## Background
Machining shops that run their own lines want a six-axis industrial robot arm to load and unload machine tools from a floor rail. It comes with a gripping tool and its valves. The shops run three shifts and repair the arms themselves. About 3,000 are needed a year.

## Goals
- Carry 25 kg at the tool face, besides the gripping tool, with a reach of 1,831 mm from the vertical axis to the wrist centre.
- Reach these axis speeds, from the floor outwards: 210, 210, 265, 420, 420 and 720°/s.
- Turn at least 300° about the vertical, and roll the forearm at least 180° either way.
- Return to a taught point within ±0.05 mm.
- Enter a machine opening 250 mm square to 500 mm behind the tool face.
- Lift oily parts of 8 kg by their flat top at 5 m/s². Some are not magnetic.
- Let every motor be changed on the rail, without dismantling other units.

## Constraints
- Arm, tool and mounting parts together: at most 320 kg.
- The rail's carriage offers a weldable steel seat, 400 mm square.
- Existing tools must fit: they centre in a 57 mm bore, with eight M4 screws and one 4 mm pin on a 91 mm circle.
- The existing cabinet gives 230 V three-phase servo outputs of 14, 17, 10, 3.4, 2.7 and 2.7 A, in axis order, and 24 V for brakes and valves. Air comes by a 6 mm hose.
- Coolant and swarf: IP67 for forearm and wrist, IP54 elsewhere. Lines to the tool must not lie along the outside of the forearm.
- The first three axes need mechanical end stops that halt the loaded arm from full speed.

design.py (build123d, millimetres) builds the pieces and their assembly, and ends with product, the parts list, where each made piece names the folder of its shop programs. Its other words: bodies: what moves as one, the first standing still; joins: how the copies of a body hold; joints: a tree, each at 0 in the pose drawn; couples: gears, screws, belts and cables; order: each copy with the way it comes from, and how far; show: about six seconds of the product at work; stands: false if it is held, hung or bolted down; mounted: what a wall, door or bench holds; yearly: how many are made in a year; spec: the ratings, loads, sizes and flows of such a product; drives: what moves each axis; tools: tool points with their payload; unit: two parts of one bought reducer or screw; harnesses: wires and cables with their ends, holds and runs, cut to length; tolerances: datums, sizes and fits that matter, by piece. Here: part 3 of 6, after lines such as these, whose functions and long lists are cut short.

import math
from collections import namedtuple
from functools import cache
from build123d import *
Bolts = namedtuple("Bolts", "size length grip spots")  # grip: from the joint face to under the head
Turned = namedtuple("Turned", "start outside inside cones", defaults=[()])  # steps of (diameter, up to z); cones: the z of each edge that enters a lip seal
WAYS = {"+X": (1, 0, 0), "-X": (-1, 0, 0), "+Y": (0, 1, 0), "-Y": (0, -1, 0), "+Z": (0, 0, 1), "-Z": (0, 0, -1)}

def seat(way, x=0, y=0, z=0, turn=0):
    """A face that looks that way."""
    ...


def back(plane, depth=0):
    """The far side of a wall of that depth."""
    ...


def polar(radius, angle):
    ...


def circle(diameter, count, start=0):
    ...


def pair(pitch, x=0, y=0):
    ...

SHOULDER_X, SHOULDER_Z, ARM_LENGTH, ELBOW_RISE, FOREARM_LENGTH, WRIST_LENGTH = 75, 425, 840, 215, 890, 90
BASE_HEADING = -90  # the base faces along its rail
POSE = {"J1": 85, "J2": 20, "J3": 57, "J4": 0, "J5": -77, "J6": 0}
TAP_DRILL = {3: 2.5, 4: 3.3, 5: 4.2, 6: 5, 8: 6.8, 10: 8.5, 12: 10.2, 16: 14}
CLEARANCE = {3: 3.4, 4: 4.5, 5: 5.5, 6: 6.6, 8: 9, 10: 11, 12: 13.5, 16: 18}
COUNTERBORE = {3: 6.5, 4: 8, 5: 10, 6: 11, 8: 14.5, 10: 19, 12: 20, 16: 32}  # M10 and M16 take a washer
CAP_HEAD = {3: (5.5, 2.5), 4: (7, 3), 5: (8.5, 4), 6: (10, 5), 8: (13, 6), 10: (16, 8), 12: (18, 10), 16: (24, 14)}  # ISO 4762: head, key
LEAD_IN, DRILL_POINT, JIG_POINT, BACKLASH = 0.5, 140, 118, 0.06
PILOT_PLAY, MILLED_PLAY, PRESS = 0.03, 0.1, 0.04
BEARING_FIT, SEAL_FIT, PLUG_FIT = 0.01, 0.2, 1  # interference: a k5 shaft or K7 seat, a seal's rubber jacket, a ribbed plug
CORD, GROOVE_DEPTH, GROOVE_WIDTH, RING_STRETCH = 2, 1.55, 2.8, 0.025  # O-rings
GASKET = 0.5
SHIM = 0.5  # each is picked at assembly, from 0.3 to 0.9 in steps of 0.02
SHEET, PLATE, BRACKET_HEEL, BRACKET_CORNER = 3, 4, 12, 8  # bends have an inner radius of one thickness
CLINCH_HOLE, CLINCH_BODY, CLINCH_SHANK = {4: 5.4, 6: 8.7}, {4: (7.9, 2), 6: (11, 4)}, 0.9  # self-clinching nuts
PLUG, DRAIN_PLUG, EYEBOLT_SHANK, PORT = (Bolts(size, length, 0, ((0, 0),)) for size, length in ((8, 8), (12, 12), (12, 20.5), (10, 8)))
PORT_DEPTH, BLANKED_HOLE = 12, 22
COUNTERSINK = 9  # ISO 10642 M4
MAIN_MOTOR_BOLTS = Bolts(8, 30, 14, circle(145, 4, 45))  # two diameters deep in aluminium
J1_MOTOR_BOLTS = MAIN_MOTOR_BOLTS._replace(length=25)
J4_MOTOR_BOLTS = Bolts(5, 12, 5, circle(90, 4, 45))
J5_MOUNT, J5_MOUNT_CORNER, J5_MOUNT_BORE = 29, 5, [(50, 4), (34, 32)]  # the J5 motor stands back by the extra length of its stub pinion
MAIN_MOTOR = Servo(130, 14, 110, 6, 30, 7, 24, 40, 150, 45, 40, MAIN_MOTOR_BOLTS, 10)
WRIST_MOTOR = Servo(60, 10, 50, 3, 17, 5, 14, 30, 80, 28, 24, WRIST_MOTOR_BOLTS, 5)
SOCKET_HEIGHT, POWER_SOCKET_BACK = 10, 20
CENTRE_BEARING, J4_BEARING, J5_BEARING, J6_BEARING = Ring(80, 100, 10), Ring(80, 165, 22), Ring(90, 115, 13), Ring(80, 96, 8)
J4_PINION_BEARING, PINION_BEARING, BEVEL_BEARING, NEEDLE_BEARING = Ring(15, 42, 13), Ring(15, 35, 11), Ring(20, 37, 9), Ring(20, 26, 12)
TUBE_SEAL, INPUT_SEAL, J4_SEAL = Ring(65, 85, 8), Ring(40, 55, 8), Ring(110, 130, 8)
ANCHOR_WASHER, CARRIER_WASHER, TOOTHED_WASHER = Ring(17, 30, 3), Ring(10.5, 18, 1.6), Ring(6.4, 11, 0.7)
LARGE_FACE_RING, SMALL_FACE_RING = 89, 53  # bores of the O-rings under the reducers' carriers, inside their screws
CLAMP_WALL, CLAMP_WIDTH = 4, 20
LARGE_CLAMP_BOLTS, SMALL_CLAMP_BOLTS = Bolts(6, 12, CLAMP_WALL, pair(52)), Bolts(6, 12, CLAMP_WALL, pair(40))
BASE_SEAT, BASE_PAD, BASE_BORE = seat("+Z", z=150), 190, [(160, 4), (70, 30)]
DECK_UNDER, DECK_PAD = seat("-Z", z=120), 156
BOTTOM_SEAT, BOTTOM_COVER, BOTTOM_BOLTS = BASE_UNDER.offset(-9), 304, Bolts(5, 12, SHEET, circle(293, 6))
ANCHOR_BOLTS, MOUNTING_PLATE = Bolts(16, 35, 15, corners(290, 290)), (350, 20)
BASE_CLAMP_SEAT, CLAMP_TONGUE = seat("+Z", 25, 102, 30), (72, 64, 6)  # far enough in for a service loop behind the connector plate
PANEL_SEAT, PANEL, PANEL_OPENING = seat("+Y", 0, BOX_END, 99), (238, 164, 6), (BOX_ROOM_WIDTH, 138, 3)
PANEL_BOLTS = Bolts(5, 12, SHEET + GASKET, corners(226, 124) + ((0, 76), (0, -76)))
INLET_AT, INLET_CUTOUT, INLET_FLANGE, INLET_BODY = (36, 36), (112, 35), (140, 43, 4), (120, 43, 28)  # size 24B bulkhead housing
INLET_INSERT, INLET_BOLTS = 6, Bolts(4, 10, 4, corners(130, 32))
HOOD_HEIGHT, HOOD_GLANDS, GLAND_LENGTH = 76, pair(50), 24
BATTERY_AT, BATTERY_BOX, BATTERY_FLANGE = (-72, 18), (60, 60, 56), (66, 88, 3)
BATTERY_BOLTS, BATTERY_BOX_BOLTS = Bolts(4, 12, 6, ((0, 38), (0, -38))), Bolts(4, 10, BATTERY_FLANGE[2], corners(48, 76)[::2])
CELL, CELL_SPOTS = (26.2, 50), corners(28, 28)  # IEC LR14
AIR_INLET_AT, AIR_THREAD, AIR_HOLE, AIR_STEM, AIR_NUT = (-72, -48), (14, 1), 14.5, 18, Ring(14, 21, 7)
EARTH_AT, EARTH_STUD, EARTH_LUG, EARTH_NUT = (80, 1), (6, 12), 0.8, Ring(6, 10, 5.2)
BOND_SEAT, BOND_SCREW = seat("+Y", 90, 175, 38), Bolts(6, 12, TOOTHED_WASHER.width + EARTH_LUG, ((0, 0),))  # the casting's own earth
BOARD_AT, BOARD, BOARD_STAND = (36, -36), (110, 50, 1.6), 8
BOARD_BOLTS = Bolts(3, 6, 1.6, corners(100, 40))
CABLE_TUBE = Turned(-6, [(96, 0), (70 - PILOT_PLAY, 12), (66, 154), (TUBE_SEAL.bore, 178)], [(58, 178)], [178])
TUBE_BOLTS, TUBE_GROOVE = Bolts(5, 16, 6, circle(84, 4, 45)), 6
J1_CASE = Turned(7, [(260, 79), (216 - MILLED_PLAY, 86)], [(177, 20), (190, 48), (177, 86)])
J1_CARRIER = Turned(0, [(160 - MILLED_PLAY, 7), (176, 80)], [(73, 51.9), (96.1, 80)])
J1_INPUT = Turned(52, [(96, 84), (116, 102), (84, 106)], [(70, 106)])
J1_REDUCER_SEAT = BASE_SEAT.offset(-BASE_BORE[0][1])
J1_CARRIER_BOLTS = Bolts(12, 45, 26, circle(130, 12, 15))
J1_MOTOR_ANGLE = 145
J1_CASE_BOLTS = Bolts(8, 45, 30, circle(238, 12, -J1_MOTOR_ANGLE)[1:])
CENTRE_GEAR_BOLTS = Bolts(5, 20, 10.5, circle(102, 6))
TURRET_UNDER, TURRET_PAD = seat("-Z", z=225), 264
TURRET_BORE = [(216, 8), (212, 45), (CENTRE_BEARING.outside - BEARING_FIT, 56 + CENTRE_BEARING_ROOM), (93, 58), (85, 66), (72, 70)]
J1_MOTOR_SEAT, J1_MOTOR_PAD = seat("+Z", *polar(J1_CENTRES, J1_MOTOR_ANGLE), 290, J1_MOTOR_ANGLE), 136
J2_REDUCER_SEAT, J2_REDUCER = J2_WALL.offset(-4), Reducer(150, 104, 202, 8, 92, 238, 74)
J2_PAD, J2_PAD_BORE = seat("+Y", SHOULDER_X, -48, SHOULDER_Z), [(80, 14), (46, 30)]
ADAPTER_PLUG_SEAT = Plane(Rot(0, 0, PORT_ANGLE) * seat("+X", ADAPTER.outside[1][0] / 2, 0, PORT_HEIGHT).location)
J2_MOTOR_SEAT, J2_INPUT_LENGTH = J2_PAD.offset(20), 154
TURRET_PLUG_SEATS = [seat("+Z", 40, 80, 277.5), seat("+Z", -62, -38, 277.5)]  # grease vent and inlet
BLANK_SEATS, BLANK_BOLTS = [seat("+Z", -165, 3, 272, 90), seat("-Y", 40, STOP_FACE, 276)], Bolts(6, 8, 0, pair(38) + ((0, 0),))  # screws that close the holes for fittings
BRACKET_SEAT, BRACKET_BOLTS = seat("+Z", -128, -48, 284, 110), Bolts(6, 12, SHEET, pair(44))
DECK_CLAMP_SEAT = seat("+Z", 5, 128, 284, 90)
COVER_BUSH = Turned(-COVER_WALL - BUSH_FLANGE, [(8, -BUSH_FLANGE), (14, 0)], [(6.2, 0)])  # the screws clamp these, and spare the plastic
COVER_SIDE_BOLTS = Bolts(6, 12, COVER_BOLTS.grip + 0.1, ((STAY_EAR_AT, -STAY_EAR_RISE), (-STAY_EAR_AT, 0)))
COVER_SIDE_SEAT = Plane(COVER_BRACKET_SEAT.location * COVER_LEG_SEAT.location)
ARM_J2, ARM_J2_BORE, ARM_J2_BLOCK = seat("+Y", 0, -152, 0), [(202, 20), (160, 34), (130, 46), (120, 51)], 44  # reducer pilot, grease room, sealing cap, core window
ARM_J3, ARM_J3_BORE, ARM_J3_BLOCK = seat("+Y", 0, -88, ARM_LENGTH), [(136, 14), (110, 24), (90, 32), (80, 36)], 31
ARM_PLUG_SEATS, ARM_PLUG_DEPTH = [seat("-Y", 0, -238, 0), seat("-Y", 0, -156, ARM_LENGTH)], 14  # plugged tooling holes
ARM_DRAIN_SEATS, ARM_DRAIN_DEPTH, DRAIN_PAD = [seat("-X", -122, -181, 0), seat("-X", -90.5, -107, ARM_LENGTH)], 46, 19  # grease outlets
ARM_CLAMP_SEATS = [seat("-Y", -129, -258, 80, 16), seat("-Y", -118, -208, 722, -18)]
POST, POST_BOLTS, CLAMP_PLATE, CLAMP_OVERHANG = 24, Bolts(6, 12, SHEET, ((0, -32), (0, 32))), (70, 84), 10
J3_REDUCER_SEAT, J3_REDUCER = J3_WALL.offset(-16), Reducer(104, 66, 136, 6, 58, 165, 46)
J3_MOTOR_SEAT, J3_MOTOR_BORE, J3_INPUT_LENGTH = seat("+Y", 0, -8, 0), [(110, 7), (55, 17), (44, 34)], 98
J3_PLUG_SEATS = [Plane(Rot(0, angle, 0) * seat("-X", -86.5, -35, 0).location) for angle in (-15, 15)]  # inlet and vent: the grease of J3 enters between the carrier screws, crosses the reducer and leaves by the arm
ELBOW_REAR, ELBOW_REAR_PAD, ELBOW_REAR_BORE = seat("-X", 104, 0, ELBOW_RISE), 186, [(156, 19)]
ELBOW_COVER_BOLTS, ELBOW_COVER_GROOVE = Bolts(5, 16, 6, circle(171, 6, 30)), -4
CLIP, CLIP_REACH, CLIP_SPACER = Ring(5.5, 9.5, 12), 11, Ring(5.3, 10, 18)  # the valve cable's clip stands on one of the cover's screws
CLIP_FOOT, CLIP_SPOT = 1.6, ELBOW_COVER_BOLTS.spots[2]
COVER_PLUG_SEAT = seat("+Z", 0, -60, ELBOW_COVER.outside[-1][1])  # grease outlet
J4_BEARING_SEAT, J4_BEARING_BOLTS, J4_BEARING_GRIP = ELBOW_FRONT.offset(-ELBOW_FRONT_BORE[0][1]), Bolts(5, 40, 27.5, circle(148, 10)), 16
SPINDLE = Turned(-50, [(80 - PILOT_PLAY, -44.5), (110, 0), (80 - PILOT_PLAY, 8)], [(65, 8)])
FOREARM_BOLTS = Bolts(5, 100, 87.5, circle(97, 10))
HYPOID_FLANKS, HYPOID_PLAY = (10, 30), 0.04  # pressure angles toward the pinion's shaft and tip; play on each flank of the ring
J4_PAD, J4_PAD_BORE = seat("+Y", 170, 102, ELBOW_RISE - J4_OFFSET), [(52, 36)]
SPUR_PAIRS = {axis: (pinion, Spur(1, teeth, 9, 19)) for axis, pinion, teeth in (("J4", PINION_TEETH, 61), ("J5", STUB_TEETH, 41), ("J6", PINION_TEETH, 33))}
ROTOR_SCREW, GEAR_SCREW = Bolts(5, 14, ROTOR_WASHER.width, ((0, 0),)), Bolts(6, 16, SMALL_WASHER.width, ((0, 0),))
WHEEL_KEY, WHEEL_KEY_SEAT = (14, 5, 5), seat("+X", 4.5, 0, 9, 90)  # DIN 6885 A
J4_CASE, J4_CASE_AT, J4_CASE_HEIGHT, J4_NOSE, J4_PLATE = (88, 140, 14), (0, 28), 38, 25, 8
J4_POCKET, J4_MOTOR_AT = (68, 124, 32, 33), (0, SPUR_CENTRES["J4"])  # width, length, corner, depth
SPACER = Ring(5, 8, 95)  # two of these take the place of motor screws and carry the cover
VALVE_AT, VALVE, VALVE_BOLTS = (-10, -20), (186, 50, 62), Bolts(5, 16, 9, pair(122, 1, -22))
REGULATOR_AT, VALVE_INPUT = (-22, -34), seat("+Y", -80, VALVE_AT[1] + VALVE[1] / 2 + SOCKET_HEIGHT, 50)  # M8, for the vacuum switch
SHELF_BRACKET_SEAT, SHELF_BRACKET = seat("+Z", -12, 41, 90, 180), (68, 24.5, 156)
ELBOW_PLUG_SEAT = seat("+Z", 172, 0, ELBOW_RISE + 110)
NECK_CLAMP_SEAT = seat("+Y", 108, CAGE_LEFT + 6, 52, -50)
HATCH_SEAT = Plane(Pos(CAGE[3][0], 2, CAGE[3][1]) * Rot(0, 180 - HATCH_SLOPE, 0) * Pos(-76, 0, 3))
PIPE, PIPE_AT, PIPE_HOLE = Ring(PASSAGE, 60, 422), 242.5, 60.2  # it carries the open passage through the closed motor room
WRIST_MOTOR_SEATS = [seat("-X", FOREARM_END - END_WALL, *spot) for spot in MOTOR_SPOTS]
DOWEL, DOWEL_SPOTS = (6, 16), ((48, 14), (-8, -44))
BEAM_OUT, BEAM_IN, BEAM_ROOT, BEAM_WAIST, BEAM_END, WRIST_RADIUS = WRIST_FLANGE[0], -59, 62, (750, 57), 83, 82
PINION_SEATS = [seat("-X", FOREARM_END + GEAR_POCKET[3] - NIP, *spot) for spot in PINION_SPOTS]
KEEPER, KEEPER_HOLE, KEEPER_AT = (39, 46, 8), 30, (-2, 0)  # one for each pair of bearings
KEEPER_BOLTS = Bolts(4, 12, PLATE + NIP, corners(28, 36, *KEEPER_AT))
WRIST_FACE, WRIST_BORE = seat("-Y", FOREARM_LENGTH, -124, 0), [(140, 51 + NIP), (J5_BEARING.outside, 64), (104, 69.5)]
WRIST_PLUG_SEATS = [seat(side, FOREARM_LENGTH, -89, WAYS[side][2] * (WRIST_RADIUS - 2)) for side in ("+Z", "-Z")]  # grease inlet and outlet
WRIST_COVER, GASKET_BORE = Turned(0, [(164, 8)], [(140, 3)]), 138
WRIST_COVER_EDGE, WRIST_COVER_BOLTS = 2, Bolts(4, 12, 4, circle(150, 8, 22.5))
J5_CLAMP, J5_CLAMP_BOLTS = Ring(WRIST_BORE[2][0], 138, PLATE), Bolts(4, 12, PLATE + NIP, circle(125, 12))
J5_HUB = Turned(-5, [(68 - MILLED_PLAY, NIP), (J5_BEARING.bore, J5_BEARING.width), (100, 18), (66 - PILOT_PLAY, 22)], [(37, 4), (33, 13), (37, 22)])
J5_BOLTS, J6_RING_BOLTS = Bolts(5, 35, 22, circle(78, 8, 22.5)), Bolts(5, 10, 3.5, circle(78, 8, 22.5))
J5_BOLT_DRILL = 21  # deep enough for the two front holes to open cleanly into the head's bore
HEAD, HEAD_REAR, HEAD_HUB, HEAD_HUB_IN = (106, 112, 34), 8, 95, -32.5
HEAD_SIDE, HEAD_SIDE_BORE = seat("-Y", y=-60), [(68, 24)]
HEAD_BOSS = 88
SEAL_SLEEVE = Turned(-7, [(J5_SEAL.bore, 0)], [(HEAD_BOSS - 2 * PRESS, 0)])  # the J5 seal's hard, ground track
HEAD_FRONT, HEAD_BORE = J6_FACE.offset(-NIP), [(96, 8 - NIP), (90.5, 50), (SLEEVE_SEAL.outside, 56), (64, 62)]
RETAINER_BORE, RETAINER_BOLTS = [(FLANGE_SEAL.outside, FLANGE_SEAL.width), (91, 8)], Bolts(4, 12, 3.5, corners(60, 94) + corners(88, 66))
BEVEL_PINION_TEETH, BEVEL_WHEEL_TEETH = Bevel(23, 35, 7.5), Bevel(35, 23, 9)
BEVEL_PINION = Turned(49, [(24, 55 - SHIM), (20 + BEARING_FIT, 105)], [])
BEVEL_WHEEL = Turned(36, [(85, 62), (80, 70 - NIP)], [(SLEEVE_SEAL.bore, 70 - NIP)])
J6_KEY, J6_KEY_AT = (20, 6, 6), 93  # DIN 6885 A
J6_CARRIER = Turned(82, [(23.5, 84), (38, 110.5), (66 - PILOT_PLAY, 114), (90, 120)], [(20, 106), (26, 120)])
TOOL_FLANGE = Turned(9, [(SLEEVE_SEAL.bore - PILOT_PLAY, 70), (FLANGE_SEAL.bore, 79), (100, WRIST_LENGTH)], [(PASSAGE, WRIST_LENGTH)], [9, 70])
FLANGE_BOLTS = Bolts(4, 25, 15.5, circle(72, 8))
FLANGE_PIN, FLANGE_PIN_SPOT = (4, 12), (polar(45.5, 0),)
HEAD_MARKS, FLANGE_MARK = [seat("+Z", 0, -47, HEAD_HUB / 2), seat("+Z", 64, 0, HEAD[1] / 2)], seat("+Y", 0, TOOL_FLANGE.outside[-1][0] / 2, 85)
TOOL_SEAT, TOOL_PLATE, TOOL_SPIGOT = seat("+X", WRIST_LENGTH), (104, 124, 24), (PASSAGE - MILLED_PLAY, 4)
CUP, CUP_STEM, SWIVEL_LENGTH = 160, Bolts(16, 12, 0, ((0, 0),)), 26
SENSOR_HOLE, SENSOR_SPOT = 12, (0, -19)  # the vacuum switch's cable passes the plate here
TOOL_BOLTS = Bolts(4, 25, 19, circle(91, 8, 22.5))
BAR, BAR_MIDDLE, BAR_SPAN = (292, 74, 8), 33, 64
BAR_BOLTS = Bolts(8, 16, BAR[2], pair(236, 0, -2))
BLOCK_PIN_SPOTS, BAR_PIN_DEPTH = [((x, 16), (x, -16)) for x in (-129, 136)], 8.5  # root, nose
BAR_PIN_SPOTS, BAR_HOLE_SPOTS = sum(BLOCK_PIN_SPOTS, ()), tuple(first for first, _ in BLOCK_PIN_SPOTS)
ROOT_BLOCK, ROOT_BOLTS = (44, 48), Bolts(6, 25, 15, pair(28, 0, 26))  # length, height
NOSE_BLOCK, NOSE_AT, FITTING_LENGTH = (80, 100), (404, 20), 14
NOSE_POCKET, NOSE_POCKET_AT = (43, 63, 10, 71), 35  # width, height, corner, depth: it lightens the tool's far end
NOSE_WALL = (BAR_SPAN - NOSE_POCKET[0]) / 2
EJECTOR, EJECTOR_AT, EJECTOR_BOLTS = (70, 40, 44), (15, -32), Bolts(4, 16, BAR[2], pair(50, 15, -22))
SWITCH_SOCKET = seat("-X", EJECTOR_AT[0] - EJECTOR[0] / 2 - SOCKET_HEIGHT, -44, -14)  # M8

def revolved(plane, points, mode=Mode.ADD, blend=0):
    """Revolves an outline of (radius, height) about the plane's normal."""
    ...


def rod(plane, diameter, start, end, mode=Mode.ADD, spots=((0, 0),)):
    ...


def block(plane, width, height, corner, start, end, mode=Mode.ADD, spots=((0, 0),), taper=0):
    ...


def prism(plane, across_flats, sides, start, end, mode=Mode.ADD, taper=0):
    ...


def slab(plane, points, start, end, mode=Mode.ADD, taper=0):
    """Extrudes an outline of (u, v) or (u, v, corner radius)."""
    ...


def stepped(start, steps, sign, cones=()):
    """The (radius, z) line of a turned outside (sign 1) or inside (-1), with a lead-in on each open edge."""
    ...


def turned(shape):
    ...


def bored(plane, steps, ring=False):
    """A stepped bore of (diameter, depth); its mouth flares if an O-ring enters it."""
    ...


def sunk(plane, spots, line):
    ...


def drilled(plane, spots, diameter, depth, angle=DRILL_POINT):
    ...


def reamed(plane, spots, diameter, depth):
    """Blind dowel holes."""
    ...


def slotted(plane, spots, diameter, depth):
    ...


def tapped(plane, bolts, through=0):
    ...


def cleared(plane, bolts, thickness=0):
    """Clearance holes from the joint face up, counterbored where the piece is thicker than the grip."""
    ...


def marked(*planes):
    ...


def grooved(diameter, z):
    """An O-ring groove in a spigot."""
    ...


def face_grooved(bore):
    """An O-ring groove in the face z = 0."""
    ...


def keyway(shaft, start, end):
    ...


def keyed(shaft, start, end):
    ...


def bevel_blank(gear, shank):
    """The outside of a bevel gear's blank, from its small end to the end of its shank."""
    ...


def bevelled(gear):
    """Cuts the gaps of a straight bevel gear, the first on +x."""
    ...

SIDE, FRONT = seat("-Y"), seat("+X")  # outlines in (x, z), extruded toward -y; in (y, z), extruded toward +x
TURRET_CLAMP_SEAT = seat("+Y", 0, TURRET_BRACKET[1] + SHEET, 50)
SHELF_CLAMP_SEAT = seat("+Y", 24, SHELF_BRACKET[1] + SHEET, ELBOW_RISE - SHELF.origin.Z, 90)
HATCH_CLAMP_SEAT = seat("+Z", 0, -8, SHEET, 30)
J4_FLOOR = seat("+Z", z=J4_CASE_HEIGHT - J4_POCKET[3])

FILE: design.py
def make_bearing_keeper():
    with BuildPart() as keeper:
        block(Plane.XY, *KEEPER, 0, PLATE, spots=[KEEPER_AT])
        rod(Plane.XY, KEEPER_HOLE, 0, PLATE, Mode.SUBTRACT)
        cleared(Plane.XY, KEEPER_BOLTS)
    return keeper.part


def make_j5_clamp_ring():
    with BuildPart() as clamp:
        add(make_ring(J5_CLAMP))
        cleared(Plane.XY, J5_CLAMP_BOLTS)
        sunk(Plane.XY.offset(J5_CLAMP.width), J5_CLAMP_BOLTS.spots, [(0, 0), (COUNTERSINK / 2, 0), (0, -COUNTERSINK / 2)])
    return clamp.part


def wrist_cover_outline():
    radius, top = WRIST_COVER.outside[0][0] / 2, WRIST_COVER.outside[0][1]
    return [(radius - LEAD_IN, 0), (radius, LEAD_IN), (radius, top - WRIST_COVER_EDGE), (radius - WRIST_COVER_EDGE, top)]


def make_wrist_cover():
    top = WRIST_COVER.outside[0][1]
    with BuildPart() as cover:
        revolved(Plane.XY, [(0, 0)] + wrist_cover_outline() + [(0, top)])
        bored(seat("-Z"), WRIST_COVER.inside)
        cleared(Plane.XY.offset(-GASKET), WRIST_COVER_BOLTS, top + GASKET)
    return cover.part


def make_wrist_gasket():
    with BuildPart() as gasket:
        rod(Plane.XY, 2 * WRIST_RADIUS, 0, GASKET)
        rod(Plane.XY, GASKET_BORE, 0, GASKET, Mode.SUBTRACT)
        cleared(Plane.XY, WRIST_COVER_BOLTS)
    return gasket.part


def make_j5_hub():
    with BuildPart() as hub:
        turned(J5_HUB)
        cleared(Plane.XY, J5_BOLTS)
    return hub.part


def make_j6_carrier():
    top = J6_CARRIER.outside[-1][1]
    with BuildPart() as carrier:
        turned(J6_CARRIER)
        keyway(J6_CARRIER.inside[0][0], J6_CARRIER.start, top)
        tapped(Plane.XY.offset(top), J6_RING_BOLTS, top - J6_CARRIER.outside[-2][1])
    return carrier.part


BEVEL_END_SCREW = Bolts(8, 16, 5, ((0, 0),))
J6_KEY_SEAT = seat("+X", 6.5, 0, J6_KEY_AT, 90)


def make_bevel_pinion():
    outline = bevel_blank(BEVEL_PINION_TEETH, BEVEL_PINION)
    with BuildPart() as pinion:
        revolved(Plane.XY, [(0, outline[0][1])] + outline + [(0, outline[-1][1])])
        tapped(Plane.XY.offset(outline[-1][1]), BEVEL_END_SCREW)
        with BuildSketch(J6_KEY_SEAT):
            SlotOverall(*J6_KEY[:2])
        extrude(amount=J6_KEY[2], mode=Mode.SUBTRACT)
        bevelled(BEVEL_PINION_TEETH)
    return pinion.part


def make_bevel_wheel():
    outline = bevel_blank(BEVEL_WHEEL_TEETH, BEVEL_WHEEL)
    with BuildPart() as wheel:
        revolved(Plane.XY, outline + stepped(outline[0][1], BEVEL_WHEEL.inside, -1)[::-1])
        tapped(Plane.XY.offset(outline[-1][1]), FLANGE_BOLTS)
        bevelled(BEVEL_WHEEL_TEETH)
    return wheel.part


@cache
def head_casting():
    with BuildPart() as head:
        block(FRONT, *HEAD, HEAD_REAR, HEAD_FRONT.origin.X)
        fillet(head.faces().sort_by(Axis.X)[0].edges(), 12)
        rod(HEAD_SIDE, HEAD_HUB, HEAD_SIDE.origin.Y - HEAD_HUB_IN, SEAL_SLEEVE.start)
        rod(HEAD_SIDE, HEAD_BOSS, SEAL_SLEEVE.start, 0)
    return head.part


def make_wrist_head():
    with BuildPart() as head:
        add(head_casting())
        chamfer(head.edges().sort_by(Axis.Y)[0], LEAD_IN)
        bored(HEAD_FRONT, HEAD_BORE)
        bored(HEAD_SIDE, HEAD_SIDE_BORE)
        tapped(HEAD_FRONT, RETAINER_BOLTS)
        drilled(HEAD_SIDE, J5_BOLTS.spots, TAP_DRILL[J5_BOLTS.size], J5_BOLT_DRILL)
        tapped(HEAD_SIDE, J5_BOLTS)
        marked(*HEAD_MARKS)
    return head.part


def make_seal_sleeve():
    with BuildPart() as sleeve:
        turned(SEAL_SLEEVE)
    return sleeve.part


def make_j6_retainer():
    top = RETAINER_BORE[-1][1]
    with BuildPart() as retainer:
        block(Plane.XY, *HEAD, 0, top)
        bored(Plane.XY.offset(top), RETAINER_BORE)
        cleared(Plane.XY, RETAINER_BOLTS, top)
    return retainer.part


def make_tool_flange():
    face = Plane.XY.offset(WRIST_LENGTH)
    with BuildPart() as flange:
        turned(TOOL_FLANGE)
        cleared(Plane.XY.offset(TOOL_FLANGE.outside[0][1]), FLANGE_BOLTS, WRIST_LENGTH - TOOL_FLANGE.outside[0][1])
        tapped(face, TOOL_BOLTS)
        reamed(face, FLANGE_PIN_SPOT, FLANGE_PIN[0], FLANGE_PIN[1] / 2)
        marked(FLANGE_MARK)
    return flange.part


# ---- Tool
ROOT_ACCESS = TOOL_BOLTS.spots[1:3]  # two tool screws go in through the root block
BAR_START = WRIST_LENGTH + TOOL_PLATE[2]
ROOT_AT = (BAR_START + ROOT_BLOCK[0] / 2, BAR_MIDDLE)
BAR_SEATS = [seat(side, BAR_START + BAR[0] / 2, WAYS[side][1] * BAR_SPAN / 2, BAR_MIDDLE) for side in ("-Y", "+Y")]
CUP_SEAT = seat("-Z", NOSE_AT[0] + 20, 0, NOSE_AT[1] - NOSE_BLOCK[1] / 2)
NOSE_PORT = seat("-X", NOSE_AT[0] - NOSE_BLOCK[0] / 2, 0, -8)
NOSE_POCKET_SEAT = seat("-X", NOSE_PORT.origin.X, 0, NOSE_POCKET_AT)
NOSE_PASSAGES = [(CUP_SEAT, CUP_STEM, 28), (NOSE_PORT, PORT, 58)]
SWIVEL_SEAT, PLATE_PORT = back(TOOL_SEAT, TOOL_SPIGOT[1]), seat("+X", BAR_START)


def make_tool_plate():
    top = TOOL_PLATE[2]
    with BuildPart() as plate:
        block(Plane.XY, *TOOL_PLATE[:2], 6, 0, top)
        rod(Plane.XY, TOOL_SPIGOT[0], -TOOL_SPIGOT[1], 0)
        chamfer(plate.edges().sort_by(Axis.Z)[0], LEAD_IN)
        tapped(Plane.XY.offset(top), PORT, top + TOOL_SPIGOT[1])
        cleared(Plane.XY, TOOL_BOLTS, top)
        cleared(seat("-Z", z=top, turn=180), ROOT_BOLTS, top + TOOL_SPIGOT[1])
        rod(Plane.XY, FLANGE_PIN[0], 0, top, Mode.SUBTRACT, FLANGE_PIN_SPOT)
        rod(Plane.XY, SENSOR_HOLE, -TOOL_SPIGOT[1], top, Mode.SUBTRACT, [SENSOR_SPOT])
    return plate.part


def make_tool_bar():
    with BuildPart() as bar:
        block(Plane.XY, *BAR[:2], 2, 0, BAR[2])
        cleared(Plane.XY, BAR_BOLTS)
        cleared(Plane.XY, EJECTOR_BOLTS)
        rod(Plane.XY, DOWEL[0], 0, BAR[2], Mode.SUBTRACT, BAR_HOLE_SPOTS)
        for spots in BLOCK_PIN_SPOTS:
            slotted(Plane.XY.offset(BAR[2]), spots, DOWEL[0], BAR[2])
    return bar.part


def bar_holes(end, through=0):
    """The screw and dowel holes on both sides of the block at that end of the bars, blind or through a wall."""
    for face in BAR_SEATS:
        tapped(face, BAR_BOLTS._replace(spots=[BAR_BOLTS.spots[end]]), through)
        reamed(face, BLOCK_PIN_SPOTS[end], DOWEL[0], through + 1 if through else BAR_PIN_DEPTH)


def make_root_block():
    with BuildPart() as root:
        block(FRONT, BAR_SPAN, ROOT_BLOCK[1], 0, BAR_START, BAR_START + ROOT_BLOCK[0], spots=[(0, ROOT_AT[1])])
        tapped(seat("-X", BAR_START, turn=180), ROOT_BOLTS)
        rod(FRONT, COUNTERBORE[TOOL_BOLTS.size], BAR_START, BAR_START + ROOT_BLOCK[0], Mode.SUBTRACT, ROOT_ACCESS)
        bar_holes(0)
    return root.part


def make_nose_block():
    with BuildPart() as nose:
        block(SIDE, *NOSE_BLOCK, 0, -BAR_SPAN / 2, BAR_SPAN / 2, spots=[NOSE_AT])
        block(NOSE_POCKET_SEAT, *NOSE_POCKET[:3], -NOSE_POCKET[3], 0, Mode.SUBTRACT)
        bar_holes(1, NOSE_WALL)
        for face, port, depth in NOSE_PASSAGES:
            drilled(face, port.spots, TAP_DRILL[port.size], depth)
            tapped(face, port)
    return nose.part


# ---- Bought units. A motor's flange face is z = 0, its shaft points to -z, its sockets to +x, a wrist motor's to +z.
def motor_length(motor):
    return motor.stator + motor.brake + motor.cap


def motor_sockets(motor):
    """The mouths of the power socket and the encoder socket."""
    if motor is WRIST_MOTOR:
        return [seat("+Z", 0, y, motor_length(motor) + SOCKET_HEIGHT) for y in (-8, 10)]
    return [seat("+X", motor.side / 2 + SOCKET_HEIGHT, 0, motor.stator - POWER_SOCKET_BACK), seat("+X", 0.36 * motor.side + SOCKET_HEIGHT, 0, motor_length(motor) - 0.38 * motor.cap)]


def make_stator(motor):
    with BuildPart() as stator:
        with BuildSketch():
            Rectangle(motor.side, motor.side)
            chamfer(vertices(), 0.06 * motor.side)
        extrude(amount=motor.flange)
        prism(Plane.XY, motor.side - 1, 8, motor.flange, motor.stator)
        rod(Plane.XY, motor.spigot - PILOT_PLAY, -motor.pilot, 0)
        if motor.pilot > GROOVE_WIDTH + 2:
            grooved(motor.spigot, -motor.pilot / 2)
        rod(Plane.XY, motor.shoulder + 0.1, -motor.pilot, motor.stator, Mode.SUBTRACT)
        rod(Plane.XY, motor.side / 2 + 1, motor.flange + 8, motor.stator, Mode.SUBTRACT)
        cleared(Plane.XY, motor.bolts)
        if motor is not WRIST_MOTOR:
            rod(motor_sockets(motor)[0], 0.2 * motor.side, -SOCKET_HEIGHT - 1, 0)
    return stator.part


def make_rotor(motor):
    with BuildPart() as rotor:
        turned(Turned(-motor.reach, [(motor.shaft, -motor.neck), (motor.shoulder, motor.flange + 8.1), (motor.side / 2, motor.stator - 0.1), (motor.shoulder, motor.stator + motor.brake + 8)], []))
        keyed(motor.shaft, 1 - motor.reach, -motor.neck - 1)
        rod(Plane.XY, motor.end_screw, -motor.reach, 2.25 * motor.end_screw - motor.reach, Mode.SUBTRACT)
    return rotor.part


def make_brake(motor):
    with BuildPart() as brake:
        prism(Plane.XY, motor.side - 1, 8, motor.stator, motor.stator + motor.brake)
        chamfer(brake.faces().sort_by(Axis.Z)[0].edges(), 1)
        rod(Plane.XY, motor.shoulder + 0.1, motor.stator, motor.stator + motor.brake, Mode.SUBTRACT)
    return brake.part


def make_encoder(motor):
    start, end = motor.stator + motor.brake, motor_length(motor)
    with BuildPart() as encoder:
        prism(Plane.XY, motor.side - 1, 8, start, start + 0.3 * motor.cap, taper=10)
        prism(Plane.XY, 0.72 * motor.side, 8, start, end, taper=4)
        fillet(encoder.faces().sort_by(Axis.Z)[-1].edges(), 0.1 * motor.cap)
        if motor.side == MAIN_MOTOR.side:
            lugs = circle(0.72 * motor.side, 4, 45)
            rod(Plane.XY, 15, start, end - 18, spots=lugs)
            rod(Plane.XY, 12, end - 18, end, Mode.SUBTRACT, lugs)
            rod(Plane.XY, 7, end - 18, end - 14, spots=lugs)
        rod(Plane.XY, motor.side / 2, start, start + 9, Mode.SUBTRACT)
        if motor is WRIST_MOTOR:
            for mouth, across in zip(motor_sockets(motor), (16, 10)):
                rod(mouth, across, -SOCKET_HEIGHT - 1, 0)
        else:
            rod(motor_sockets(motor)[1], 0.13 * motor.side, -SOCKET_HEIGHT - 4, 0)
    return encoder.part


def make_j1_case():
    flange = J1_CASE.outside[0][1]
    with BuildPart() as case:
        turned(J1_CASE)
        grooved(J1_CASE.outside[1][0], flange + 3.5)
        cleared(seat("-Z", z=flange), J1_CASE_BOLTS, flange)
    return case.part


def make_j1_carrier():
    with BuildPart() as carrier:
        turned(J1_CARRIER)
        rod(Plane.XY, J1_CASE.inside[1][0] - 0.1, J1_CASE.inside[0][1] + 0.05, J1_CASE.inside[1][1] - 0.05)
        rod(Plane.XY, J1_CARRIER.inside[0][0], 0, J1_CARRIER.inside[0][1], Mode.SUBTRACT)
        face_grooved(LARGE_FACE_RING)
        tapped(seat("-Z"), J1_CARRIER_BOLTS)
    return carrier.part


def make_j1_input():
    with BuildPart() as sleeve:
        turned(J1_INPUT)
        tapped(Plane.XY.offset(J1_INPUT.outside[1][1]), CENTRE_GEAR_BOLTS)
    return sleeve.part


def make_reducer_case(reducer, bolts):
    flange_from = reducer.flange_to - bolts.grip
    with BuildPart() as case:
        turned(Turned(reducer.case_from, [(reducer.case - 2, flange_from), (reducer.flange, reducer.flange_to), (reducer.case - MILLED_PLAY, reducer.case_to)],
                      [(reducer.carrier + 1, reducer.case_from + 10), (reducer.carrier + 12.1, reducer.case_to - 10), (reducer.carrier + 1, reducer.case_to)]))
        grooved(reducer.case, reducer.flange_to + 6)
        cleared(seat("-Z", z=reducer.flange_to), bolts)
    return case.part


def make_reducer_carrier(reducer, bolts, o_ring):
    with BuildPart() as carrier:
        turned(Turned(0, [(reducer.carrier - MILLED_PLAY, reducer.case_from + 10.05), (reducer.carrier + 12, reducer.case_to - 10.05), (reducer.carrier, reducer.length)], [(42, 16), (30.1, reducer.length)]))
        rod(Plane.XY, 12, 0, reducer.length, Mode.SUBTRACT, circle(28, 3))  # the grease's ways through its gears
        face_grooved(o_ring)
        tapped(seat("-Z"), bolts)
    return carrier.part


INPUT_WEB = 47


def make_input_gear(length):
    with BuildPart() as gear:
        turned(Turned(-length, [(30, -INPUT_WEB), (INPUT_SEAL.bore, -MAIN_MOTOR.neck)], [(18, -INPUT_WEB), (11, -MAIN_MOTOR.reach - 1), (MAIN_MOTOR.shaft, -MAIN_MOTOR.neck)]))
        keyway(MAIN_MOTOR.shaft, -MAIN_MOTOR.reach, -MAIN_MOTOR.neck)
    return gear.part


def thread_flanks(gears, radius):
    """Where the two flanks of a hypoid pinion's thread lie along its axis, from the thread's middle."""
    under = (gears.shaft.outside[-1][0] - gears.depth) / 2 - radius
    return [side * (abs(gears.lead) / gears.starts / 4 + under * math.tan(math.radians(angle))) for side, angle in zip((-1, 1), HYPOID_FLANKS)]


def gap_sides(gears, pinion, radius, z):
    """The two points between which the thread sweeps the ring at that radius and height, as both turn."""
    axis, toward_ring = pinion.z_dir, pinion.to_local_coords(pinion.origin - (0, 0, 1))
    drop, angles = pinion.origin.Z - z, []
    reach = math.sqrt((gears.shaft.outside[-1][0] / 2 + 0.3) ** 2 - drop ** 2)
    for aside in (reach * k / 30 for k in range(-30, 31)):
        offset = axis.cross(pinion.origin).Z + aside
        along = -math.sqrt(radius ** 2 - offset ** 2) - pinion.origin.dot(axis) - gears.shaft.outside[-2][1]
        on_pinion = math.atan2(toward_ring.Y, toward_ring.X) + math.atan2(aside, drop)
        on_ring = math.atan2(-axis.Y, -axis.X) - math.asin(offset / radius)
        angles += [on_ring + (on_pinion - math.tau * (along - flank) / gears.lead) * gears.starts / gears.teeth for flank in thread_flanks(gears, math.hypot(aside, drop))]
    return [polar(radius, math.degrees(angle)) for angle in (min(angles) - HYPOID_PLAY / radius, max(angles) + HYPOID_PLAY / radius)]


def make_hypoid_ring(blank, bolts, gears, pinion):
    """The ring of a lapped hypoid set; its spiral teeth are generated by the pinion, whose plane is given in the ring's frame."""
    outer, inner, face = blank.outside[0][0] / 2 + 1, blank.inside[-1][0] / 2 - 1, blank.outside[0][1]
    with BuildPart() as gap:
        for z in (face - gears.depth, face - gears.depth / 2, face + 0.1):
            left, right = zip(*[gap_sides(gears, pinion, inner + (outer - inner) * k / 5, z) for k in range(6)])
            with BuildSketch(Plane.XY.offset(z)):
                with BuildLine():
                    Spline(*left)
                    Line(left[-1], right[-1])
                    Spline(*right[::-1])
                    Line(right[0], left[0])
                make_face()
        loft()
    with BuildPart() as ring:
        turned(blank)
        rod(Plane.XY, CLEARANCE[bolts.size], 0, face, Mode.SUBTRACT, bolts.spots)
        with PolarLocations(0, gears.teeth):
            add(gap.part, mode=Mode.SUBTRACT)
    return ring.part


def make_hypoid_pinion(gears):
    """The worm-like pinion of a lapped hypoid set, in one with its shaft; z = 0 is its bearing shoulder."""
    shaft, pitch = gears.shaft, abs(gears.lead) / gears.starts
    (neck, start), (head, end) = shaft.outside[-2:]
    root, over = head / 2 - gears.depth, head / 2 + 0.3
    with BuildPart() as groove:
        with BuildLine() as path:
            Helix(abs(gears.lead), pitch, root, lefthand=gears.lead < 0)
        with BuildSketch(Plane.XZ):
            low, high = thread_flanks(gears, root), thread_flanks(gears, over)
            Polygon((root, low[1]), (over, high[1]), (over, high[0] + pitch), (root, low[0] + pitch), align=None)
        sweep(path=path.line, is_frenet=True)
    with BuildPart() as pinion:
        turned(shaft)
        for k in range(-1 if neck < 2 * root else 0, math.ceil((end - start) / pitch)):
            with Locations((0, 0, start + k * pitch)), PolarLocations(0, gears.starts):
                add(groove.part, mode=Mode.SUBTRACT)
        with BuildSketch(seat("+X", WHEEL_KEY_SEAT.origin.X, 0, shaft.start + WHEEL_KEY_SEAT.origin.Z, 90)):
            SlotOverall(*WHEEL_KEY[:2])
        extrude(amount=WHEEL_KEY[2], mode=Mode.SUBTRACT)
        tapped(seat("-Z", z=shaft.start), GEAR_SCREW)
    return pinion.part


def make_ring(ring):
    with BuildPart() as piece:
        rod(Plane.XY, ring.outside, 0, ring.width)
        rod(Plane.XY, ring.bore, 0, ring.width, Mode.SUBTRACT)
    return piece.part


def raceway(bearing):
    return (bearing.bore + bearing.outside) / 2


def make_inner_ring(bearing):
    with BuildPart() as ring:
        add(make_ring(bearing._replace(outside=raceway(bearing))))
        if bearing is J4_BEARING:
            rod(Plane.XY, CLEARANCE[FOREARM_BOLTS.size], 0, bearing.width, Mode.SUBTRACT, FOREARM_BOLTS.spots)
    return ring.part


def make_outer_ring(bearing):
    with BuildPart() as ring:
        add(make_ring(bearing._replace(bore=raceway(bearing) + 0.1)))
        chamfer(ring.edges().filter_by(GeomType.CIRCLE).group_by(SortBy.RADIUS)[-1], 0.3)
        if bearing is J4_BEARING:
            cleared(Plane.XY, J4_BEARING_BOLTS._replace(grip=J4_BEARING_GRIP), bearing.width)
    return ring.part


def make_lip_seal(seal):
    inner, outer, lip = seal.bore / 2, (seal.outside + SEAL_FIT) / 2, (seal.outside - seal.bore) / 6
    with BuildPart() as ring:
        revolved(Plane.XY, [(inner, 0), (inner + lip, 0), (inner + lip, seal.width / 2), (outer - lip, seal.width / 2), (outer - lip, 0), (outer - 0.4, 0), (outer, 0.4), (outer, seal.width), (inner + 0.4, seal.width), (inner, 1.5)])
    return ring.part


def make_sealing_cap(steps):
    """It fills the third step of a hub's bore."""
    diameter, width = steps[2][0], steps[2][1] - steps[1][1]
    with BuildPart() as cap:
        turned(Turned(0, [(diameter + SEAL_FIT, width)], []))
        rod(Plane.XY, diameter - 6, 0, width - 2, Mode.SUBTRACT)
    return cap.part


def make_needle_bearing():
    with BuildPart() as cup:  # a drawn cup takes its size only when it is pressed in
        add(make_ring(NEEDLE_BEARING._replace(outside=NEEDLE_BEARING.outside + PRESS)))
        chamfer(cup.edges().filter_by(GeomType.CIRCLE).group_by(SortBy.RADIUS)[-1], 1)
    return cup.part


SPIGOTS = {"J1": TURRET_BORE[0][0], "J2": J2_REDUCER.case, "J3": J3_REDUCER.case, "Motor": MAIN_MOTOR.spigot, "Tube": BASE_BORE[1][0], "Adapter": J2_PAD_BORE[0][0], "Elbow": ELBOW_REAR_BORE[0][0]}
O_RINGS = {"Carrier": LARGE_FACE_RING, "J3 carrier": SMALL_FACE_RING} | {name: spigot - 2 * GROOVE_DEPTH for name, spigot in SPIGOTS.items()}  # bores as fitted; on a spigot the ring is stretched
FACE_RING_DEPTH = GROOVE_DEPTH - CORD / 2


def make_o_ring(name):
    with BuildPart() as ring:
        Torus((O_RINGS[name] + CORD) / 2, CORD / 2)
    return ring.part


def make_nut(size):
    with BuildPart() as nut:
        prism(Plane.XY.rotated((0, 0, 30)), size.outside, 6, 0, size.width)
        flat = size.outside / 2
        revolved(Plane.XY, [(0, 0), (flat, 0), (1.2 * flat, 0.16 * flat), (1.2 * flat, size.width - 0.16 * flat), (flat, size.width), (0, size.width)], Mode.INTERSECT)
        rod(Plane.XY, size.bore, 0, size.width, Mode.SUBTRACT)
    return nut.part


def make_clinch_nut(size):
    across, height = CLINCH_BODY[size]
    with BuildPart() as nut:
        rod(Plane.XY, across, 0, height)
        rod(Plane.XY, CLINCH_HOLE[size], -CLINCH_SHANK, 0)
        rod(Plane.XY, size, -CLINCH_SHANK, height, Mode.SUBTRACT)
    return nut.part


def make_cover_bush():
    with BuildPart() as bush:
        (sleeve, shoulder), (flange, top) = COVER_BUSH.outside
        rod(Plane.XY, sleeve, COVER_BUSH.start, shoulder)
        rod(Plane.XY, flange, shoulder, top)
        rod(Plane.XY, COVER_BUSH.inside[0][0], COVER_BUSH.start, top, Mode.SUBTRACT)
    return bush.part


def make_cover_spacer():
    with BuildPart() as spacer:
        turned(Turned(-J4_MOTOR_BOLTS.length, [(SPACER.bore, 1)], []))
        prism(Plane.XY, SPACER.outside, 6, 0, SPACER.width)
        rod(Plane.XY, SPACER.bore, SPACER.width - 2 * SPACER.bore, SPACER.width, Mode.SUBTRACT)
    return spacer.part


@cache
def make_cap_screw(size, length):
    head, key = CAP_HEAD[size]
    tip = min(0.6, 0.12 * size)
    with BuildPart() as screw:
        revolved(Plane.XY, [(0, -length), (size / 2 - tip, -length), (size / 2, tip - length), (size / 2, 0), (head / 2, 0), (head / 2, 0.9 * size), (head / 2 - 0.09 * size, size), (0, size)])
        prism(Plane.XY, key, 6, 0.45 * size, size, Mode.SUBTRACT)
    return screw.part


def make_grease_plug(size=PLUG):
    with BuildPart() as plug:
        turned(Turned(-size.length, [(size.size, 0)], []))
        prism(Plane.XY, size.size / 2, 6, -3, 0, Mode.SUBTRACT)
    return plug.part


def make_grommet(shape):
    with BuildPart() as grommet:
        turned(shape)
    return grommet.part


def make_blanking_plug():
    with BuildPart() as plug:
        turned(Turned(-8, [(BLANKED_HOLE + PLUG_FIT, 0), (BLANKED_HOLE + 5, 2)], []))
    return plug.part


def make_dowel(diameter, length):
    with BuildPart() as dowel:
        turned(Turned(0, [(diameter, length)], []))
    return dowel.part


def make_key(size):
    with BuildPart() as key:
        with BuildSketch():
            SlotOverall(*size[:2])
        extrude(amount=size[2])
    return key.part


def make_buffer(size, socket, bolt):
    with BuildPart() as buffer:
        rod(Plane.XY, size.outside, 0, size.width)
        fillet(buffer.edges().sort_by(Axis.Z)[-1], 3)
        rod(Plane.XY, socket[0] - MILLED_PLAY, LEAD_IN - socket[1], 0)
        cleared(Plane.XY.offset(-socket[1]), bolt, socket[1] + size.width)
    return buffer.part


def make_eyebolt():
    with BuildPart() as eyebolt:  # DIN 580 M12
        turned(Turned(-EYEBOLT_SHANK.length, [(EYEBOLT_SHANK.size, 0), (30, 8)], []))
        with Locations(seat("+Y", z=27.5, turn=90)):
            Torus(21, 6)
    return eyebolt.part


def make_cable_clamp(bore, bolts):
    rise = bore / 2 + CLAMP_WALL
    with BuildPart() as clamp:
        block(Plane.XY, 2 * bolts.spots[1][0] + 14, CLAMP_WIDTH, 5, 0, CLAMP_WALL)
        slab(SIDE, [(-rise, 0), (rise, 0), (rise, 2 * rise, rise - 0.5), (-rise, 2 * rise, rise - 0.5)], -CLAMP_WIDTH / 2, CLAMP_WIDTH / 2)
        rod(SIDE, bore, -CLAMP_WIDTH, CLAMP_WIDTH, Mode.SUBTRACT, [(0, rise)])
        cleared(Plane.XY, bolts)
    return clamp.part


def make_cable_clip():
    with BuildPart() as clip:
        block(Plane.XY, CLIP_REACH + 6, CLIP.width, 0, 0, CLIP_FOOT, spots=[(CLIP_REACH / 2 - 3, 0)])
        for diameter, mode in ((CLIP.outside, Mode.ADD), (CLIP.bore, Mode.SUBTRACT)):
            rod(SIDE, diameter, -CLIP.width / 2, CLIP.width / 2, mode, [(CLIP_REACH, CLIP_FOOT + CLIP.bore / 2)])
        rod(Plane.XY, CLIP_SPACER.bore, 0, CLIP_FOOT, Mode.SUBTRACT)
    return clip.part


def make_inlet():
    with BuildPart() as inlet:
        block(Plane.XY, *INLET_FLANGE[:2], 4, 0, INLET_FLANGE[2])
        block(Plane.XY, *INLET_BODY[:2], 5, 0, INLET_BODY[2])
        block(Plane.XY, INLET_CUTOUT[0] - 2, INLET_CUTOUT[1] - 1, 3, -INLET_INSERT, 0)
        for side in (1, -1):  # locking levers
            block(SIDE, 84, 16, 7, side * INLET_BODY[1] / 2, side * (INLET_BODY[1] / 2 + 4), spots=[(0, INLET_BODY[2] - 9)])
        cleared(Plane.XY, INLET_BOLTS)
    return inlet.part


def make_hood():
    with BuildPart() as hood:
        block(Plane.XY, *INLET_BODY[:2], 6, 0, HOOD_HEIGHT, taper=1)
        fillet(hood.faces().sort_by(Axis.Z)[-1].edges(), 3)
        for x, y in HOOD_GLANDS:
            prism(seat("+Z", x, y, HOOD_HEIGHT), 27, 6, 0, 14)
            rod(seat("+Z", x, y, HOOD_HEIGHT), 23, 14, GLAND_LENGTH)
    return hood.part


def make_battery_box():
    with BuildPart() as box:
        block(Plane.XY, *BATTERY_FLANGE[:2], 5, 0, BATTERY_FLANGE[2])
        block(Plane.XY, *BATTERY_BOX[:2], 5, BATTERY_FLANGE[2] - BATTERY_BOX[2], 0)
        rod(Plane.XY, CELL[0] + 0.4, BATTERY_FLANGE[2] - CELL[1], BATTERY_FLANGE[2], Mode.SUBTRACT, CELL_SPOTS)
        cleared(Plane.XY, BATTERY_BOLTS)
        cleared(Plane.XY, BATTERY_BOX_BOLTS)
    return box.part


def make_battery_lid():
    with BuildPart() as lid:
        block(Plane.XY, *BATTERY_FLANGE[:2], 5, 0, BATTERY_BOLTS.grip - BATTERY_FLANGE[2])
        cleared(Plane.XY, BATTERY_BOLTS)
        rod(Plane.XY, COUNTERBORE[BATTERY_BOX_BOLTS.size], 0, BATTERY_BOLTS.grip, Mode.SUBTRACT, BATTERY_BOX_BOLTS.spots)
    return lid.part


def make_cell():
    with BuildPart() as cell:
        turned(Turned(0, [(CELL[0], CELL[1] - 1.5), (7, CELL[1])], []))
    return cell.part


def make_air_inlet():
    with BuildPart() as union:
        turned(Turned(-AIR_STEM, [(AIR_THREAD[0], 0), (15, 26)], [(4, 26)]))
        prism(Plane.XY, 19, 6, 0, 7)
        rod(Plane.XY, 4, 0, 7, Mode.SUBTRACT)
    return union.part


def make_valve_terminal():
    length, width, height = VALVE
    with BuildPart() as valves:
        block(Plane.XY, length, width, 3, 0, 28, spots=[VALVE_AT])
        slices = [(VALVE_AT[0] + 19 * k, VALVE_AT[1]) for k in (-1.5, -0.5, 0.5, 1.5, 2.5)]
        block(Plane.XY, 18, width, 2, 28, height, spots=slices)
        rod(SIDE, 10, 0, width / 2 - VALVE_AT[1] + 3, spots=[(x, z) for x, _ in slices for z in (14, 46)])
        block(Plane.XY, 34, width, 3, 28, height + 12, spots=[(VALVE_AT[0] - length / 2 + 17, VALVE_AT[1])])
        block(Plane.XY, 14, width, 3, 28, height, spots=[(VALVE_AT[0] + length / 2 - 7, VALVE_AT[1])])
        regulator = seat("+Z", *REGULATOR_AT, height)
        block(regulator, 62, 40, 6, 0, 86)
        rod(seat("-X", *REGULATOR_AT, height + 52), 36, 30, 72)
        rod(seat("-Y", *REGULATOR_AT, height + 58), 42, 19, 36)
        rod(seat("-Y", *REGULATOR_AT, height + 58), 36, 34, 36, Mode.SUBTRACT)
        prism(regulator, 17, 6, 86, 98)
        rod(VALVE_INPUT, 8, -SOCKET_HEIGHT, 0)
        cleared(Plane.XY, VALVE_BOLTS, 28)
    return valves.part


def make_ejector():
    with BuildPart() as ejector:
        block(Plane.XY, EJECTOR[0], EJECTOR[2], 3, -EJECTOR[1], 0, spots=[EJECTOR_AT])
        rod(seat("-Y", EJECTOR_AT[0], EJECTOR_AT[1], -EJECTOR[1] / 2), 14, 0, EJECTOR[2] / 2 + 10, spots=pair(50))
        rod(SWITCH_SOCKET, 8, -SOCKET_HEIGHT, 0)
        tapped(Plane.XY, EJECTOR_BOLTS)
    return ejector.part


def make_push_fitting(across=13, length=FITTING_LENGTH):
    with BuildPart() as fitting:
        turned(Turned(-PORT.length, [(PORT.size, 0), (across, length)], [(4, length)]))
    return fitting.part

def make_suction_cup():
    with BuildPart() as cup:
        stem, rim = CUP_STEM.size / 2, CUP / 2
        revolved(Plane.XY, [(3, -CUP_STEM.length), (stem, -CUP_STEM.length), (stem, 0), (19, 0), (19, 8), (rim - 22, 12), (rim, 26), (rim - 2, 27), (rim - 22, 19), (3, 19)])
    return cup.part


# ---- Where things stand
BASE = Pos(0, 0, MOUNTING_PLATE[1])
TURRET = BASE * Rot(0, 0, BASE_HEADING + POSE["J1"])
ARM = TURRET * Pos(SHOULDER_X, 0, SHOULDER_Z) * Rot(0, POSE["J2"], 0)
ELBOW = ARM * Pos(0, 0, ARM_LENGTH) * Rot(0, POSE["J3"], 0)
FOREARM = ELBOW * Pos(0, 0, ELBOW_RISE) * Rot(POSE["J4"], 0, 0)
WRIST = FOREARM * Pos(FOREARM_LENGTH, 0, 0) * Rot(0, POSE["J5"], 0)
FLANGE = WRIST * Rot(POSE["J6"], 0, 0)


def on(frame, plane, lift=0, turn=0):
    return frame * plane.location * Pos(0, 0, lift) * Rot(0, 0, turn)


def up(lift):
    return Pos(0, 0, lift)


def down(drop):
    """Turned over, that far below."""
    return Pos(0, 0, -drop) * Rot(180, 0, 0)


def aimed(place, target):
    """Turned about its own axis until its x points at the target's axis."""
    offset = (place.inverse() * target).position
    return place * Rot(0, 0, math.degrees(math.atan2(offset.Y, offset.X)))


PANEL_OUT = on(BASE, PANEL_SEAT, GASKET + SHEET)
INLET, BATTERY = PANEL_OUT * Pos(*INLET_AT), PANEL_OUT * Pos(*BATTERY_AT)
JUNCTION = PANEL_OUT * Pos(*BOARD_AT) * down(BOARD_STAND)
J1_DRIVE, J2_DRIVE, J3_DRIVE = on(TURRET, J1_MOTOR_SEAT, turn=-90), on(TURRET, J2_MOTOR_SEAT, turn=90), on(ELBOW, J3_MOTOR_SEAT)
J1_SHAFT, J1_SLEEVE = on(TURRET, J1_MOTOR_SEAT), on(TURRET, J1_REDUCER_SEAT, turn=J1_MOTOR_ANGLE)
J1_GEAR = J1_SLEEVE * up(J1_INPUT.outside[1][1])
J2_CASE, J3_CASE = on(ARM, back(ARM_J2), -J2_REDUCER.flange_to), on(ARM, back(ARM_J3), -J3_REDUCER.flange_to)
J4_UNIT = on(ELBOW, J4_PAD)
J4_DRIVE = J4_UNIT * Pos(*J4_MOTOR_AT, J4_CASE_HEIGHT + J4_PLATE) * Rot(0, 0, 180)
J4_OUTPUT = on(FOREARM, seat("+X", J4_BEARING_SEAT.origin.X))
J4_FRONT, THROUGH_PIPE = on(ELBOW, J4_BEARING_SEAT, J4_BEARING.width), on(FOREARM, FRONT, PIPE_AT)
WRIST_DRIVES = [on(FOREARM, face, lift) for face, lift in zip(WRIST_MOTOR_SEATS, (J5_MOUNT, 0))]
WHEEL_SEATS = [J4_UNIT * J4_FLOOR.location] + [on(FOREARM, face) for face in PINION_SEATS]
SMALL_SHAFTS = [aimed(drive, wheel) for drive, wheel in zip([J4_DRIVE] + WRIST_DRIVES, WHEEL_SEATS)]  # J4, J5, J6
WHEELS = [aimed(wheel, shaft) * Rot(0, 0, 180) for wheel, shaft in zip(WHEEL_SEATS, SMALL_SHAFTS)]
J4_BEARING_SPAN = J4_NOSE + J4_FLOOR.origin.Z
J4_PINION_BEARINGS = [WHEELS[0] * up(-J4_PINION_BEARING.width), WHEELS[0] * up(-J4_BEARING_SPAN)]
PINION_BEARINGS = [wheel * up(-k * PINION_BEARING.width) for wheel in WHEELS[1:] for k in (1, 2)]
J5_SEAT, J5_OUTPUT, J6_INPUT = on(FOREARM, WRIST_FACE, -WRIST_BORE[1][1]), on(WRIST, HEAD_SIDE), on(WRIST, SIDE)
RING_SEATS = [J4_OUTPUT * down(-SPINDLE.outside[0][1]), J5_OUTPUT * up(J5_HUB.outside[2][1]), J6_INPUT * down(-J6_CARRIER.outside[2][1])]
HYPOID_RINGS = [place * up(SHIM) for place in RING_SEATS]
J6_RING = HYPOID_RINGS[2]
HYPOID_PINIONS = [WHEELS[0] * down(J4_BEARING_SPAN)] + [wheel * down(2 * PINION_BEARING.width) for wheel in WHEELS[1:]]
MESHES = [Plane(ring.inverse() * pinion) for ring, pinion in zip(HYPOID_RINGS, HYPOID_PINIONS)]
BEVEL_BEARINGS = [J5_OUTPUT * up(J5_HUB.start), J5_OUTPUT * up(J5_HUB.inside[1][1])]
ROTOR_ENDS = [shaft * down(-pinion.start) for shaft, (pinion, _) in zip(SMALL_SHAFTS, SPUR_PAIRS.values())]
WHEEL_ENDS = [place * up(wheel.end) for place, (_, wheel) in zip(WHEELS, SPUR_PAIRS.values())]
CLIP_POST = on(ELBOW, ELBOW_REAR) * Pos(*CLIP_SPOT, ELBOW_COVER_BOLTS.grip)
VALVE_CLIP = CLIP_POST * up(CLIP_SPACER.width) * Rot(0, 0, -90)
SENSOR_EXIT = on(FLANGE, TOOL_SEAT) * Pos(*SENSOR_SPOT) * down(TOOL_SPIGOT[1])
CLAMP_PLATES = [on(ARM, face) for face in ARM_CLAMP_SEATS]
TRUNK_CLAMPS = [on(BASE, BASE_CLAMP_SEAT), on(on(TURRET, BRACKET_SEAT), TURRET_CLAMP_SEAT)]
CONDUIT_CLAMPS = [plate * Pos(-CLAMP_OVERHANG, 0, SHEET) for plate in CLAMP_PLATES] + [on(on(ELBOW, HATCH_SEAT), HATCH_CLAMP_SEAT)]
BRANCH_CLAMPS = [on(TURRET, DECK_CLAMP_SEAT), on(on(ELBOW, SHELF_BRACKET_SEAT), SHELF_CLAMP_SEAT), on(ELBOW, NECK_CLAMP_SEAT)]
GREASE_PORTS = [*(on(ARM, face) for face in ARM_PLUG_SEATS + ARM_DRAIN_SEATS), *(on(TURRET, face) for face in TURRET_PLUG_SEATS),
                on(ELBOW, ELBOW_PLUG_SEAT), on(on(ELBOW, ELBOW_REAR), COVER_PLUG_SEAT), *(on(FOREARM, face) for face in WRIST_PLUG_SEATS), on(on(TURRET, J2_PAD), ADAPTER_PLUG_SEAT),
                *(on(ELBOW, face) for face in J3_PLUG_SEATS)]
CLAMP_PLACES = {"Trunk": TRUNK_CLAMPS, "Conduit": CONDUIT_CLAMPS, "Branch": BRANCH_CLAMPS}
EARTH_FACES = [PANEL_OUT * Pos(*EARTH_AT) * down(SHEET), on(BASE, BOND_SEAT)]
TUBE_ENDS = [on(BASE, DECK_UNDER, -CABLE_TUBE.start), on(BASE, back(DECK_UNDER), CABLE_TUBE.outside[-1][1])]
CLINCHED = {  # each sheet with a pair of M6 nuts: its far face, and the screws
    "Turret bracket-1": (TRUNK_CLAMPS[1] * down(SHEET), LARGE_CLAMP_BOLTS), "Cover bracket-1": (on(TURRET, COVER_SIDE_SEAT) * down(PLATE), COVER_SIDE_BOLTS),
    **{name: (place * down(SHEET), LARGE_CLAMP_BOLTS) for name, place in zip(("Clamp plate-1", "Clamp plate-2", "Elbow plate-1"), CONDUIT_CLAMPS)},
    "Elbow bracket-1": (BRANCH_CLAMPS[1] * down(SHEET), SMALL_CLAMP_BOLTS)}


def single(size, length, grip=0):
    return Bolts(size, length, grip, ((0, 0),))


# Each screwed joint: its screws, and the body and joint face of each set of them.
# They are class 12.9 and go in with thread locker; flat joints of a grease room that have no ring or gasket take flange sealant. Neither is drawn
SCREWS = {
    "Anchor screw": (ANCHOR_BOLTS, [("base", BASE * up(ANCHOR_WASHER.width))]),
    "Bottom screw": (BOTTOM_BOLTS, [("base", on(BASE, BOTTOM_SEAT))]),
    "Plate screw": (PANEL_BOLTS, [("base", on(BASE, PANEL_SEAT))]),
    "Connector screw": (INLET_BOLTS, [("base", INLET)]),
    "Battery screw": (BATTERY_BOLTS, [("base", BATTERY)]),
    "Battery box screw": (BATTERY_BOX_BOLTS, [("base", BATTERY)]),
    "Earth screw": (BOND_SCREW, [("base", EARTH_FACES[1])]),
    "Board screw": (BOARD_BOLTS, [("base", JUNCTION)]),
    "Tube screw": (TUBE_BOLTS, [("base", on(BASE, DECK_UNDER))]),
    "J1 carrier screw": (J1_CARRIER_BOLTS, [("base", on(BASE, back(J1_REDUCER_SEAT)))]),
    "J1 case screw": (J1_CASE_BOLTS, [("turret", on(TURRET, TURRET_UNDER))]),
    "Centre gear screw": (CENTRE_GEAR_BOLTS, [("centre gear", J1_GEAR)]),
    "J1 motor screw": (J1_MOTOR_BOLTS, [("turret", J1_DRIVE)]),
    "Main motor screw": (MAIN_MOTOR_BOLTS, [("turret", J2_DRIVE), ("elbow", J3_DRIVE)]),
    "Blanking screw": (BLANK_BOLTS, [("turret", on(TURRET, face)) for face in BLANK_SEATS]),
